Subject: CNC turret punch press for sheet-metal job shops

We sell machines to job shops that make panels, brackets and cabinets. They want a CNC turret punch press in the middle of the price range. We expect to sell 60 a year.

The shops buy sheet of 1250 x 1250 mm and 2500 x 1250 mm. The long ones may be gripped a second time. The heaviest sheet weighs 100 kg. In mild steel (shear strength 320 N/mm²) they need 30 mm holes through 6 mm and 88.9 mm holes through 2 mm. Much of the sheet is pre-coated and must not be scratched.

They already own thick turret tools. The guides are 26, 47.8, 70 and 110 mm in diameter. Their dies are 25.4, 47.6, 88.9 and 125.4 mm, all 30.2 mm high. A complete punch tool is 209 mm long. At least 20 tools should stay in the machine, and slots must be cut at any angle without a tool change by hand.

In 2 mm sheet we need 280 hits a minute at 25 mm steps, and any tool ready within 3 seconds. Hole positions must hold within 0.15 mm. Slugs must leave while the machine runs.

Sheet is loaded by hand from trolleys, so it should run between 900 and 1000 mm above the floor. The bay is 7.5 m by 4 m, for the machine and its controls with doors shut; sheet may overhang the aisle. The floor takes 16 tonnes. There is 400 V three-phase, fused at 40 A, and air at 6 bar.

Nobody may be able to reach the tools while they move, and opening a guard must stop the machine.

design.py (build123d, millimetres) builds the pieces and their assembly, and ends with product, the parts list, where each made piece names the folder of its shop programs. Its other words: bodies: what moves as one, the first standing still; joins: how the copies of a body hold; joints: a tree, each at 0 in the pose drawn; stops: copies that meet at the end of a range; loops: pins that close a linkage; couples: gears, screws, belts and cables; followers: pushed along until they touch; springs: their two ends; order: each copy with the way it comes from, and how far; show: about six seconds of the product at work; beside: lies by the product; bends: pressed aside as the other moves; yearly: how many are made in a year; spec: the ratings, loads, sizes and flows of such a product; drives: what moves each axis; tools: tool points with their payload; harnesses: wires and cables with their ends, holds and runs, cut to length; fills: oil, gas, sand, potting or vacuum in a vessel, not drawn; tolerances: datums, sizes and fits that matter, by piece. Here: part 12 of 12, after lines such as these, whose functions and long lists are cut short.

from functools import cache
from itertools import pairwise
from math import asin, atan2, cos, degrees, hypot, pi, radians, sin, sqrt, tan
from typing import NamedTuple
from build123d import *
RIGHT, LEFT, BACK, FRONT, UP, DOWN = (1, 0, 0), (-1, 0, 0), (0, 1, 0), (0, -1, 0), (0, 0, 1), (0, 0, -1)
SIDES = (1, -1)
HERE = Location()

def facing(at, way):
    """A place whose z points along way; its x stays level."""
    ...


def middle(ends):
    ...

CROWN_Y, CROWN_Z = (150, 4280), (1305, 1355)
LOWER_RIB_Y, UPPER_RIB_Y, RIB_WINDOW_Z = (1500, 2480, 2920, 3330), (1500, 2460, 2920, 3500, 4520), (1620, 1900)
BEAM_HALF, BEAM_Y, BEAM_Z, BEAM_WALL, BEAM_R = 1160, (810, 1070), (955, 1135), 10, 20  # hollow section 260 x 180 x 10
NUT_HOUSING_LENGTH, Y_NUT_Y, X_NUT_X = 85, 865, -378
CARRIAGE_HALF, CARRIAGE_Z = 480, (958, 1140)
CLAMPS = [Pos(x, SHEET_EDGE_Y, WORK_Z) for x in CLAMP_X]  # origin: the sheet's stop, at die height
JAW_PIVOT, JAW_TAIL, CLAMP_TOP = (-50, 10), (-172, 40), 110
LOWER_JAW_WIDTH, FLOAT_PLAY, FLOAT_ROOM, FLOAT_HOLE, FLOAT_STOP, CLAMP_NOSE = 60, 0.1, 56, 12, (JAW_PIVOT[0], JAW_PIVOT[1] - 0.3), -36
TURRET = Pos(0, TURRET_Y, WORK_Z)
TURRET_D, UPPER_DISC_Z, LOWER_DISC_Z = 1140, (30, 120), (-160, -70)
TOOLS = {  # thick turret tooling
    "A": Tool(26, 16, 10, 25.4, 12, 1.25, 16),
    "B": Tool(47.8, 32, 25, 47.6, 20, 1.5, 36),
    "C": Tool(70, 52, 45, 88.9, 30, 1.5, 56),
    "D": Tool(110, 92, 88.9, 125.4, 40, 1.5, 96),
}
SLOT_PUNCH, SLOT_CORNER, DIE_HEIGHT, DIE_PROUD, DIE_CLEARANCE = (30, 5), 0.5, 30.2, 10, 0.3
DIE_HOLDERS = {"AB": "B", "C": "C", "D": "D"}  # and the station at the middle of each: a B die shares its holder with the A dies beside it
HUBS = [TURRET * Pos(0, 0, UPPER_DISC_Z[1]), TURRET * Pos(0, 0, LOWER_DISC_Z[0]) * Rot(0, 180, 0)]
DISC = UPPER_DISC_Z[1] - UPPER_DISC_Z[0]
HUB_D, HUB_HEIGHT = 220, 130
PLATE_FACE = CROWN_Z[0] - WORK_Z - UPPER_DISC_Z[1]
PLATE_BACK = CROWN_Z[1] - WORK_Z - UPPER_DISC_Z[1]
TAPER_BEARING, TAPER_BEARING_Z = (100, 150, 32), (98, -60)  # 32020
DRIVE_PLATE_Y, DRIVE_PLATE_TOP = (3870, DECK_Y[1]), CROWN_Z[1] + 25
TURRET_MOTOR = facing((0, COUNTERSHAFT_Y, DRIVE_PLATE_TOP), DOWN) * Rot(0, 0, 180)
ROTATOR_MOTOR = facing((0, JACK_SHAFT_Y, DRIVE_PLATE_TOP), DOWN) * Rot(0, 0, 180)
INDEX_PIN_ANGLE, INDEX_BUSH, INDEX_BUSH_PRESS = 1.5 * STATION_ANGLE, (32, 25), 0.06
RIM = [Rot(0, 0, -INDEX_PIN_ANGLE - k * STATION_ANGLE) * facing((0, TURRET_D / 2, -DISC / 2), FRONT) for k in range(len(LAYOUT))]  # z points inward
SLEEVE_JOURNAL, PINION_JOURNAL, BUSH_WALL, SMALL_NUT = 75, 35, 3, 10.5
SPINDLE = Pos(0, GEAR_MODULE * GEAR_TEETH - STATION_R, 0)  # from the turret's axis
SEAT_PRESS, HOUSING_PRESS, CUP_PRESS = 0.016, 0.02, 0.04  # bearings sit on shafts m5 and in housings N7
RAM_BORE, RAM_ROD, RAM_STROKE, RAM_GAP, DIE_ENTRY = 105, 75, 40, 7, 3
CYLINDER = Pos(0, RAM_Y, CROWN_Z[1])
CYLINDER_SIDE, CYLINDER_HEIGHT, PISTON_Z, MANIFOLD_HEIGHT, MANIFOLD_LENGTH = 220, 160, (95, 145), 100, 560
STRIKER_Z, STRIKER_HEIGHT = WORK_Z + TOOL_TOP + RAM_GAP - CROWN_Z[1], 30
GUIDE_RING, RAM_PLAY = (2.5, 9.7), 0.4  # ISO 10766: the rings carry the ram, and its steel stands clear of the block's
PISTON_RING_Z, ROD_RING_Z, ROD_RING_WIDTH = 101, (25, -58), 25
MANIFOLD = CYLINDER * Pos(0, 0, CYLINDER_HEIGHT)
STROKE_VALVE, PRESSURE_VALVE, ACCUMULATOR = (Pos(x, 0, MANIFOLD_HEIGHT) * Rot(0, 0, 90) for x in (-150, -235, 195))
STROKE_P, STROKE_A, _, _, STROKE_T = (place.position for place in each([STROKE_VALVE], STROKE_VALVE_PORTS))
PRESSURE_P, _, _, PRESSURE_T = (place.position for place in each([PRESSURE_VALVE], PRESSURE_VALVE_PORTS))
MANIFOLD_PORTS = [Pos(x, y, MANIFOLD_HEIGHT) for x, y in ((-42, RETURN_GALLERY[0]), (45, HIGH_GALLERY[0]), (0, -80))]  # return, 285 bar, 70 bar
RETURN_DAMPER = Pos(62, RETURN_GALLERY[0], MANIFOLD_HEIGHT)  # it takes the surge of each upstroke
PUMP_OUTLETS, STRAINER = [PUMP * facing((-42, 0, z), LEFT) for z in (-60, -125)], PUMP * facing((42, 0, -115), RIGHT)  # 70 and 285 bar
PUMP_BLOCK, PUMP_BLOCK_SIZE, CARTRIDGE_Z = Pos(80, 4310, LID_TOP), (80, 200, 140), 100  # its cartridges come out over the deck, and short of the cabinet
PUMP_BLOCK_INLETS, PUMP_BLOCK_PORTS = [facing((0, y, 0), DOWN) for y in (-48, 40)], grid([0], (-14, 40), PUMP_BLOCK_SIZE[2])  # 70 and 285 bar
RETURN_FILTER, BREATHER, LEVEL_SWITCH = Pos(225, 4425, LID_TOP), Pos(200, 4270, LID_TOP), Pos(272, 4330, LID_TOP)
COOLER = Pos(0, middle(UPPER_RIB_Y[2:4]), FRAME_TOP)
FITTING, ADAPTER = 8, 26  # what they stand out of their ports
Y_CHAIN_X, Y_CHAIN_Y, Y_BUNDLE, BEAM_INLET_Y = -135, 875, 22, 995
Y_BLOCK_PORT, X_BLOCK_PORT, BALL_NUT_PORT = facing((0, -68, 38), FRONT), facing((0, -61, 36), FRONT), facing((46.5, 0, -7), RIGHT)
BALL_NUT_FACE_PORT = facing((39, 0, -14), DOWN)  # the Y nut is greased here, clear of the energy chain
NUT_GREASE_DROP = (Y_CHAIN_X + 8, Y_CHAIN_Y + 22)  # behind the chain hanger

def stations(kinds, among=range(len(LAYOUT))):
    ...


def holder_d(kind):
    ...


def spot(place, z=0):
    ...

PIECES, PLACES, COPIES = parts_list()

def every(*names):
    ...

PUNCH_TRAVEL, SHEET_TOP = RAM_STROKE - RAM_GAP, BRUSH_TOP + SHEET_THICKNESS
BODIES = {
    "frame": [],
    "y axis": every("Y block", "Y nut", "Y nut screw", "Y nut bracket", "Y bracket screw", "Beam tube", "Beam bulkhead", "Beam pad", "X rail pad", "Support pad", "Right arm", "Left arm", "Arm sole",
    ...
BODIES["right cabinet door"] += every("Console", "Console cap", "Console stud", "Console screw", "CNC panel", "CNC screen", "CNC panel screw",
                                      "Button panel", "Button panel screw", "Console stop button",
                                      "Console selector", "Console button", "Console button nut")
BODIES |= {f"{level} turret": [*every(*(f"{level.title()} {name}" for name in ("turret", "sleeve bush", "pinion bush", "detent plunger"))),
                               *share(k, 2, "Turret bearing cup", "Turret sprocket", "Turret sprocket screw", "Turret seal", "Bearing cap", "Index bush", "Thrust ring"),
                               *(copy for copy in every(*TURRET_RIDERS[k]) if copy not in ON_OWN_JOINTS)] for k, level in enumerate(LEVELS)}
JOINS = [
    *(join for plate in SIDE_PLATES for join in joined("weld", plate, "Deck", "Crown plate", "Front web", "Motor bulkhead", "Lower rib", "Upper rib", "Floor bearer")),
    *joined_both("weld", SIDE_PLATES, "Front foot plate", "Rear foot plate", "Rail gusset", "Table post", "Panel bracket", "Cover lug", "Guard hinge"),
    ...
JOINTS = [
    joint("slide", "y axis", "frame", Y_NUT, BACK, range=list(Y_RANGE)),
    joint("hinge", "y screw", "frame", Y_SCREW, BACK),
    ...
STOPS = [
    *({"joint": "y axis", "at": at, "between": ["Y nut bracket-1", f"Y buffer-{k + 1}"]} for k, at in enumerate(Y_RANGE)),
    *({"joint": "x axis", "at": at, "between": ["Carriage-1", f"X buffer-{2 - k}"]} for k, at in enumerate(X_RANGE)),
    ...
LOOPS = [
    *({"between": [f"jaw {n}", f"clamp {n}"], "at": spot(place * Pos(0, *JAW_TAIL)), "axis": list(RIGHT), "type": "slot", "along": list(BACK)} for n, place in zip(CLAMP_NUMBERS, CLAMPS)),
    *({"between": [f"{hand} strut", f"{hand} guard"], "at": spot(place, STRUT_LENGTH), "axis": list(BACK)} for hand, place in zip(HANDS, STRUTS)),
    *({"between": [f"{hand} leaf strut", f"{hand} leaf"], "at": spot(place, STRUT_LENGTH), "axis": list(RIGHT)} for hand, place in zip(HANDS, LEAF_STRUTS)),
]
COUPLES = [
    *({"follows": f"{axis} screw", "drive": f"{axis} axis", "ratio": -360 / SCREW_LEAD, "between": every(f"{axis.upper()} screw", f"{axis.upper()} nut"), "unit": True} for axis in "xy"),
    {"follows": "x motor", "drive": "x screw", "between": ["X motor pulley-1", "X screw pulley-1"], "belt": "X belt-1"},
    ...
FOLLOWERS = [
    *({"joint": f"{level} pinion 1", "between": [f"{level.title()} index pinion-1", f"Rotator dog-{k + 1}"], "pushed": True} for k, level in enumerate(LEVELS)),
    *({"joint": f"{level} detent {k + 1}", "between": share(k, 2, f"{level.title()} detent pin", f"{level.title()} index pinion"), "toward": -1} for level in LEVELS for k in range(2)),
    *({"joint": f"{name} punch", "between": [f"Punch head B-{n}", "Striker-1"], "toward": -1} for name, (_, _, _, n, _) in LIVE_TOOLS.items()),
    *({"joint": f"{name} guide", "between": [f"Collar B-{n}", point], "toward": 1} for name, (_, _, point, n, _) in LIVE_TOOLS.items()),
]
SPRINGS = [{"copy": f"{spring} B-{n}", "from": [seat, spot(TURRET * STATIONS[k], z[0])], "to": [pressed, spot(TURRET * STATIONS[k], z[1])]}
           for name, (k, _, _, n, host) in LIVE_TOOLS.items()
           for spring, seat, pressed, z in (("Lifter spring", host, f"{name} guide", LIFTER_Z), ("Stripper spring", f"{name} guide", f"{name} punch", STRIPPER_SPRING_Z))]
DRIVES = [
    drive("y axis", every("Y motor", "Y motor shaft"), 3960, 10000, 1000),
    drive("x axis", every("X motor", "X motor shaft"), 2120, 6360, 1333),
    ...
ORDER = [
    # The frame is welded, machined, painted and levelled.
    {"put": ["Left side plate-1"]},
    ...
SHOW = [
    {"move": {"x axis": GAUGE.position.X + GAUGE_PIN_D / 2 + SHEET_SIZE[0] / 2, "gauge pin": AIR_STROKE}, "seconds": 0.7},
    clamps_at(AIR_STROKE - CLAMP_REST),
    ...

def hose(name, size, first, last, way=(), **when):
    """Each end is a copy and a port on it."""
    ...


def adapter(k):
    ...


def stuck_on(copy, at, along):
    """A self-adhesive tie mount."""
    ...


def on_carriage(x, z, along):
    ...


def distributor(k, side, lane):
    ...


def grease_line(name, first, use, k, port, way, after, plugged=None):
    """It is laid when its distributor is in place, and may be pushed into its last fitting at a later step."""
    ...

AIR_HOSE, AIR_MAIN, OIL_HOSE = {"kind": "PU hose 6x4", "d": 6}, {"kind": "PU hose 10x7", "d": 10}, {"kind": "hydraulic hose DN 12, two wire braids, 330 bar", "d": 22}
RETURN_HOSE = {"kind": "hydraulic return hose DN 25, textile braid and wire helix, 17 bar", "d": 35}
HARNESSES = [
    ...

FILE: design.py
    grease_line("Y nut", distributor(0, -1, 3), "Y nut", 0, BALL_NUT_FACE_PORT,
                [(-214, 930, 1126), (-185, 912, 1050), (*NUT_GREASE_DROP, BEAM_Z[0] + 5), stuck_on("Chain hanger-1", (NUT_GREASE_DROP[0], Y_CHAIN_Y + 12.2, 870), DOWN), (-95, 855, 830), (-65, 808, 812)], "Chain hanger-1"),
    *(grease_line(f"X block {k + 1}", distributor(1, -s, lane), "X block", k, X_BLOCK_PORT, [], COPIES["X block screw"][-1]) for k, (lane, s) in enumerate((lane, s) for lane in (0, 1) for s in SIDES)),
    grease_line("X nut", distributor(1, -1, 3), "X nut", 0, BALL_NUT_PORT,
                [*(on_carriage(x, middle(BEAM_Z), LEFT) for x in (-185, -330)), on_carriage(X_NUT_X - 4, 1120, UP),
                 stuck_on("X nut bracket-1", (X_NUT_X - 2.2, 1095, CARRIAGE_Z[1] + 10), FRONT) | {"after": "X nut bracket-1"}], "Grease distributor-2", COPIES["X nut"][0]),
    # Oil
    *(hose(f"Pump line {k + 1}", OIL_HOSE, ("Pump-1", outlet), adapter(4 + k), after="Suction strainer-1") for k, outlet in enumerate(PUMP_OUTLETS)),
    hose("Oil at 70 bar", OIL_HOSE, adapter(0), adapter(3),
         [(-60, 4370, 1300), (-130, 4200, 1600), (-130, UPPER_RIB_Y[3], 1660), (-110, UPPER_RIB_Y[2], 1750), (-70, 2680, 1810)], after="Hose adapter-4"),
    hose("Oil at 285 bar", OIL_HOSE, adapter(1), adapter(2),
         [(100, 4400, 1350), (120, 4200, 1620), (120, UPPER_RIB_Y[3], 1640), (40, UPPER_RIB_Y[2], 1770)], after="Hose adapter-4"),
    hose("Oil to cooler", RETURN_HOSE, ("Return adapter-1", MANIFOLD * MANIFOLD_PORTS[0] * Pos(0, 0, ADAPTER)), ("Oil cooler-1", COOLER * facing((-60, -100, 0), DOWN)), after="Oil cooler-1"),
    hose("Oil to filter", RETURN_HOSE, ("Oil cooler-1", COOLER * facing((160, 100, 0), DOWN)), ("Return filter-1", RETURN_FILTER * Pos(0, 0, 75)), [(170, UPPER_RIB_Y[3], 1720), (180, 4200, 1620), (195, 4400, 1350)]),
]

# ---------------------------------------------------------------- Tolerances


def sized(place, z, d, size="H7", **more):
    """A round feature, on its axis."""
    return {"at": spot(place, z), "d": round(d, 3), "size": size, **more}


def toleranced(datums, *features):
    return {"general": "ISO 2768-mK", "datums": [list(point) for point in datums], "features": list(features)}


def turret_tolerances(k, seats):
    """Both turrets are bored as a pair, and each pin bracket is dowelled with an alignment bar through the first index station."""
    own = TURRET.inverse() * HUBS[k]
    return toleranced([spot(own * Pos(HUB_D, 0)), spot(own * Pos(TAPER_BEARING[1] / 2, 0), HUB_HEIGHT - 10)], *(sized(own, z + 10, TAPER_BEARING[1] - CUP_PRESS) for z in (TAPER_BEARING_Z[0], -DISC)),
                      *(sized(place, z, d, position=0.03, ra=0.8) for kind, (z, d) in seats.items() for place in stations(kind)),
                      *(sized(own * place, 10, INDEX_BUSH[0], position=0.03) for place in RIM))


def pilot_tolerances(k, *features):
    return toleranced([spot(HUBS[k] * Pos(110, 0), PLATE_FACE), spot(HUBS[k], PLATE_FACE + 3)], sized(HUBS[k], PLATE_FACE + 3, 100),
                      *(sized(HUBS[k] * SPINDLE, z, 62 - HOUSING_PRESS, position=0.05) for z in (PLATE_FACE + 8, PLATE_BACK - 8)), *features)


TOLERANCES = {
    "Upper turret": turret_tolerances(0, {kind: (middle(UPPER_DISC_Z), holder_d(kind)) for kind in TOOLS} | {"I": (middle(UPPER_DISC_Z), SLEEVE_JOURNAL + 2 * BUSH_WALL)}),
    "Lower turret": turret_tolerances(1, {"I": (middle(LOWER_DISC_Z), SLEEVE_JOURNAL + 2 * BUSH_WALL)}),
    "Crown plate": pilot_tolerances(0, sized(CYLINDER, -4, 110, position=0.1)),
    "Deck": pilot_tolerances(1),
    "Stub shaft": toleranced([(110, 0, PLATE_FACE)], sized(HERE, 0, TAPER_BEARING[0] + SEAT_PRESS, "js5", ra=0.4)),
    "Drive plate": toleranced([(120, middle(DRIVE_PLATE_Y), CROWN_Z[1])], sized(TURRET_MOTOR, 10, 130), sized(ROTATOR_MOTOR, 10, 80, position=0.05)),
    "Ram cylinder": toleranced([(90, 0, 0)], sized(HERE, PISTON_Z[1], RAM_BORE, ra=0.2), *(sized(HERE, z + 5, RAM_ROD + 2 * GUIDE_RING[0], "H8") for z in ROD_RING_Z)),
    "Ram": toleranced([(30, 0, STRIKER_Z + STRIKER_HEIGHT)], sized(HERE, 0, RAM_ROD - 0.06, "js6", ra=0.2), sized(HERE, PISTON_RING_Z + 5, RAM_BORE - 2 * GUIDE_RING[0], "h9")),
    **{name: toleranced([(-width / 2, JAW_TAIL[0], JAW_TAIL[1] + 8)], {"at": [width / 2, JAW_TAIL[0], JAW_TAIL[1] + 8], "place": band})
       for name, width, band in (("Lower jaw", LOWER_JAW_WIDTH, 0.035), ("Clamp body", LOWER_JAW_WIDTH + FLOAT_PLAY, 0.02))},
}

product = {
    "name": "CNC turret punch press",
    "yearly": 60,
    "pieces": PIECES,
    "bodies": BODIES,
    "joins": JOINS,
    "joints": JOINTS,
    "stops": STOPS,
    "loops": LOOPS,
    "couples": COUPLES,
    "followers": FOLLOWERS,
    "springs": SPRINGS,
    "bends": [[seal, other] for seal, other in zip(every("Slot seal"), every("Y nut bracket", "Chain hanger"))],
    "drives": DRIVES,
    "tools": [{"on": "Clamp body-2", "at": spot(CLAMPS[1]), "payload_kg": 130}],
    "fills": [{"in": "Tank trough-1", "of": "mineral oil", "litres": 180}],
    "beside": every("Pedestal foot", "Foot switch"),
    "harnesses": HARNESSES,
    "tolerances": TOLERANCES,
    "order": ORDER,
    "show": SHOW,
    "spec": {
        "size": [6475, 3335, 2280],  # with conveyor and pedestal
        "grams": 13150000,
        "volts": 400,
        "watts": 21500,
        "mates": [
            *([f"Die holder {name}-1", f"turret die {name[-1]} holder", spot(PLACES[f"Die holder {name}"][0], -DIE_PROUD), list(UP)] for name in DIE_HOLDERS),
            ["Die holder AB-1", "turret die A holder", spot(PLACES["Die A"][0], -DIE_PROUD), list(UP)],
            ["Rail bearer-1", "rail bed 35"], ["X rail pad-1", "rail bed 30"], ["Y nut bracket-1", "nut housing 40"], ["Screw pedestal-1", "BK 25 base"],
            ["Beam pad-1", "square block 35 table"], ["Drive plate-1", "planetary square 142 mount"], ["Hold-down plate-1", "ISO mounting 63"],
            ["Manifold-1", "NG10 subplate"], ["Manifold-1", "NG6 subplate"],
        ],
        "work": [
            {"drive": "ram", "by": "fluid", "out": "slot punch", "travel": PUNCH_TRAVEL, "newtons": 205000, "rated": 217000},
            {"drive": "y axis", "by": "motor", "out": "y axis", "travel": 1295, "newtons": 3000, "rated": 3960},
            {"drive": "x axis", "by": "motor", "out": "x axis", "travel": 1270, "newtons": 1500, "rated": 2120},
        ],
        "flows": [
            *({"of": "mineral oil", "bar": bar, "in": spot(MANIFOLD * first, -20), "out": spot(MANIFOLD * last, -20), "bore": d} for bar, first, last, d in (
                (70, MANIFOLD_PORTS[2], ACCUMULATOR, 12), (285, MANIFOLD_PORTS[1], Pos(PRESSURE_P), 6), (5, Pos(STROKE_T), MANIFOLD_PORTS[0], 10), (5, RETURN_DAMPER, MANIFOLD_PORTS[0], 20))),
            {"of": "mineral oil", "bar": 285, "in": spot(PUMP_BLOCK * PUMP_BLOCK_INLETS[1], -20), "out": spot(PUMP_BLOCK * PUMP_BLOCK_PORTS[1], -20), "bore": 12},
        ],
        "loads": [
            {"on": "Anvil-1", "newtons": 226000, "way": list(DOWN)},
            {"on": "Manifold-1", "newtons": 226000, "way": list(UP), "at": spot(MANIFOLD)},
            {"in": "Ram cylinder-1", "bar": 285},
        ],
    },
}
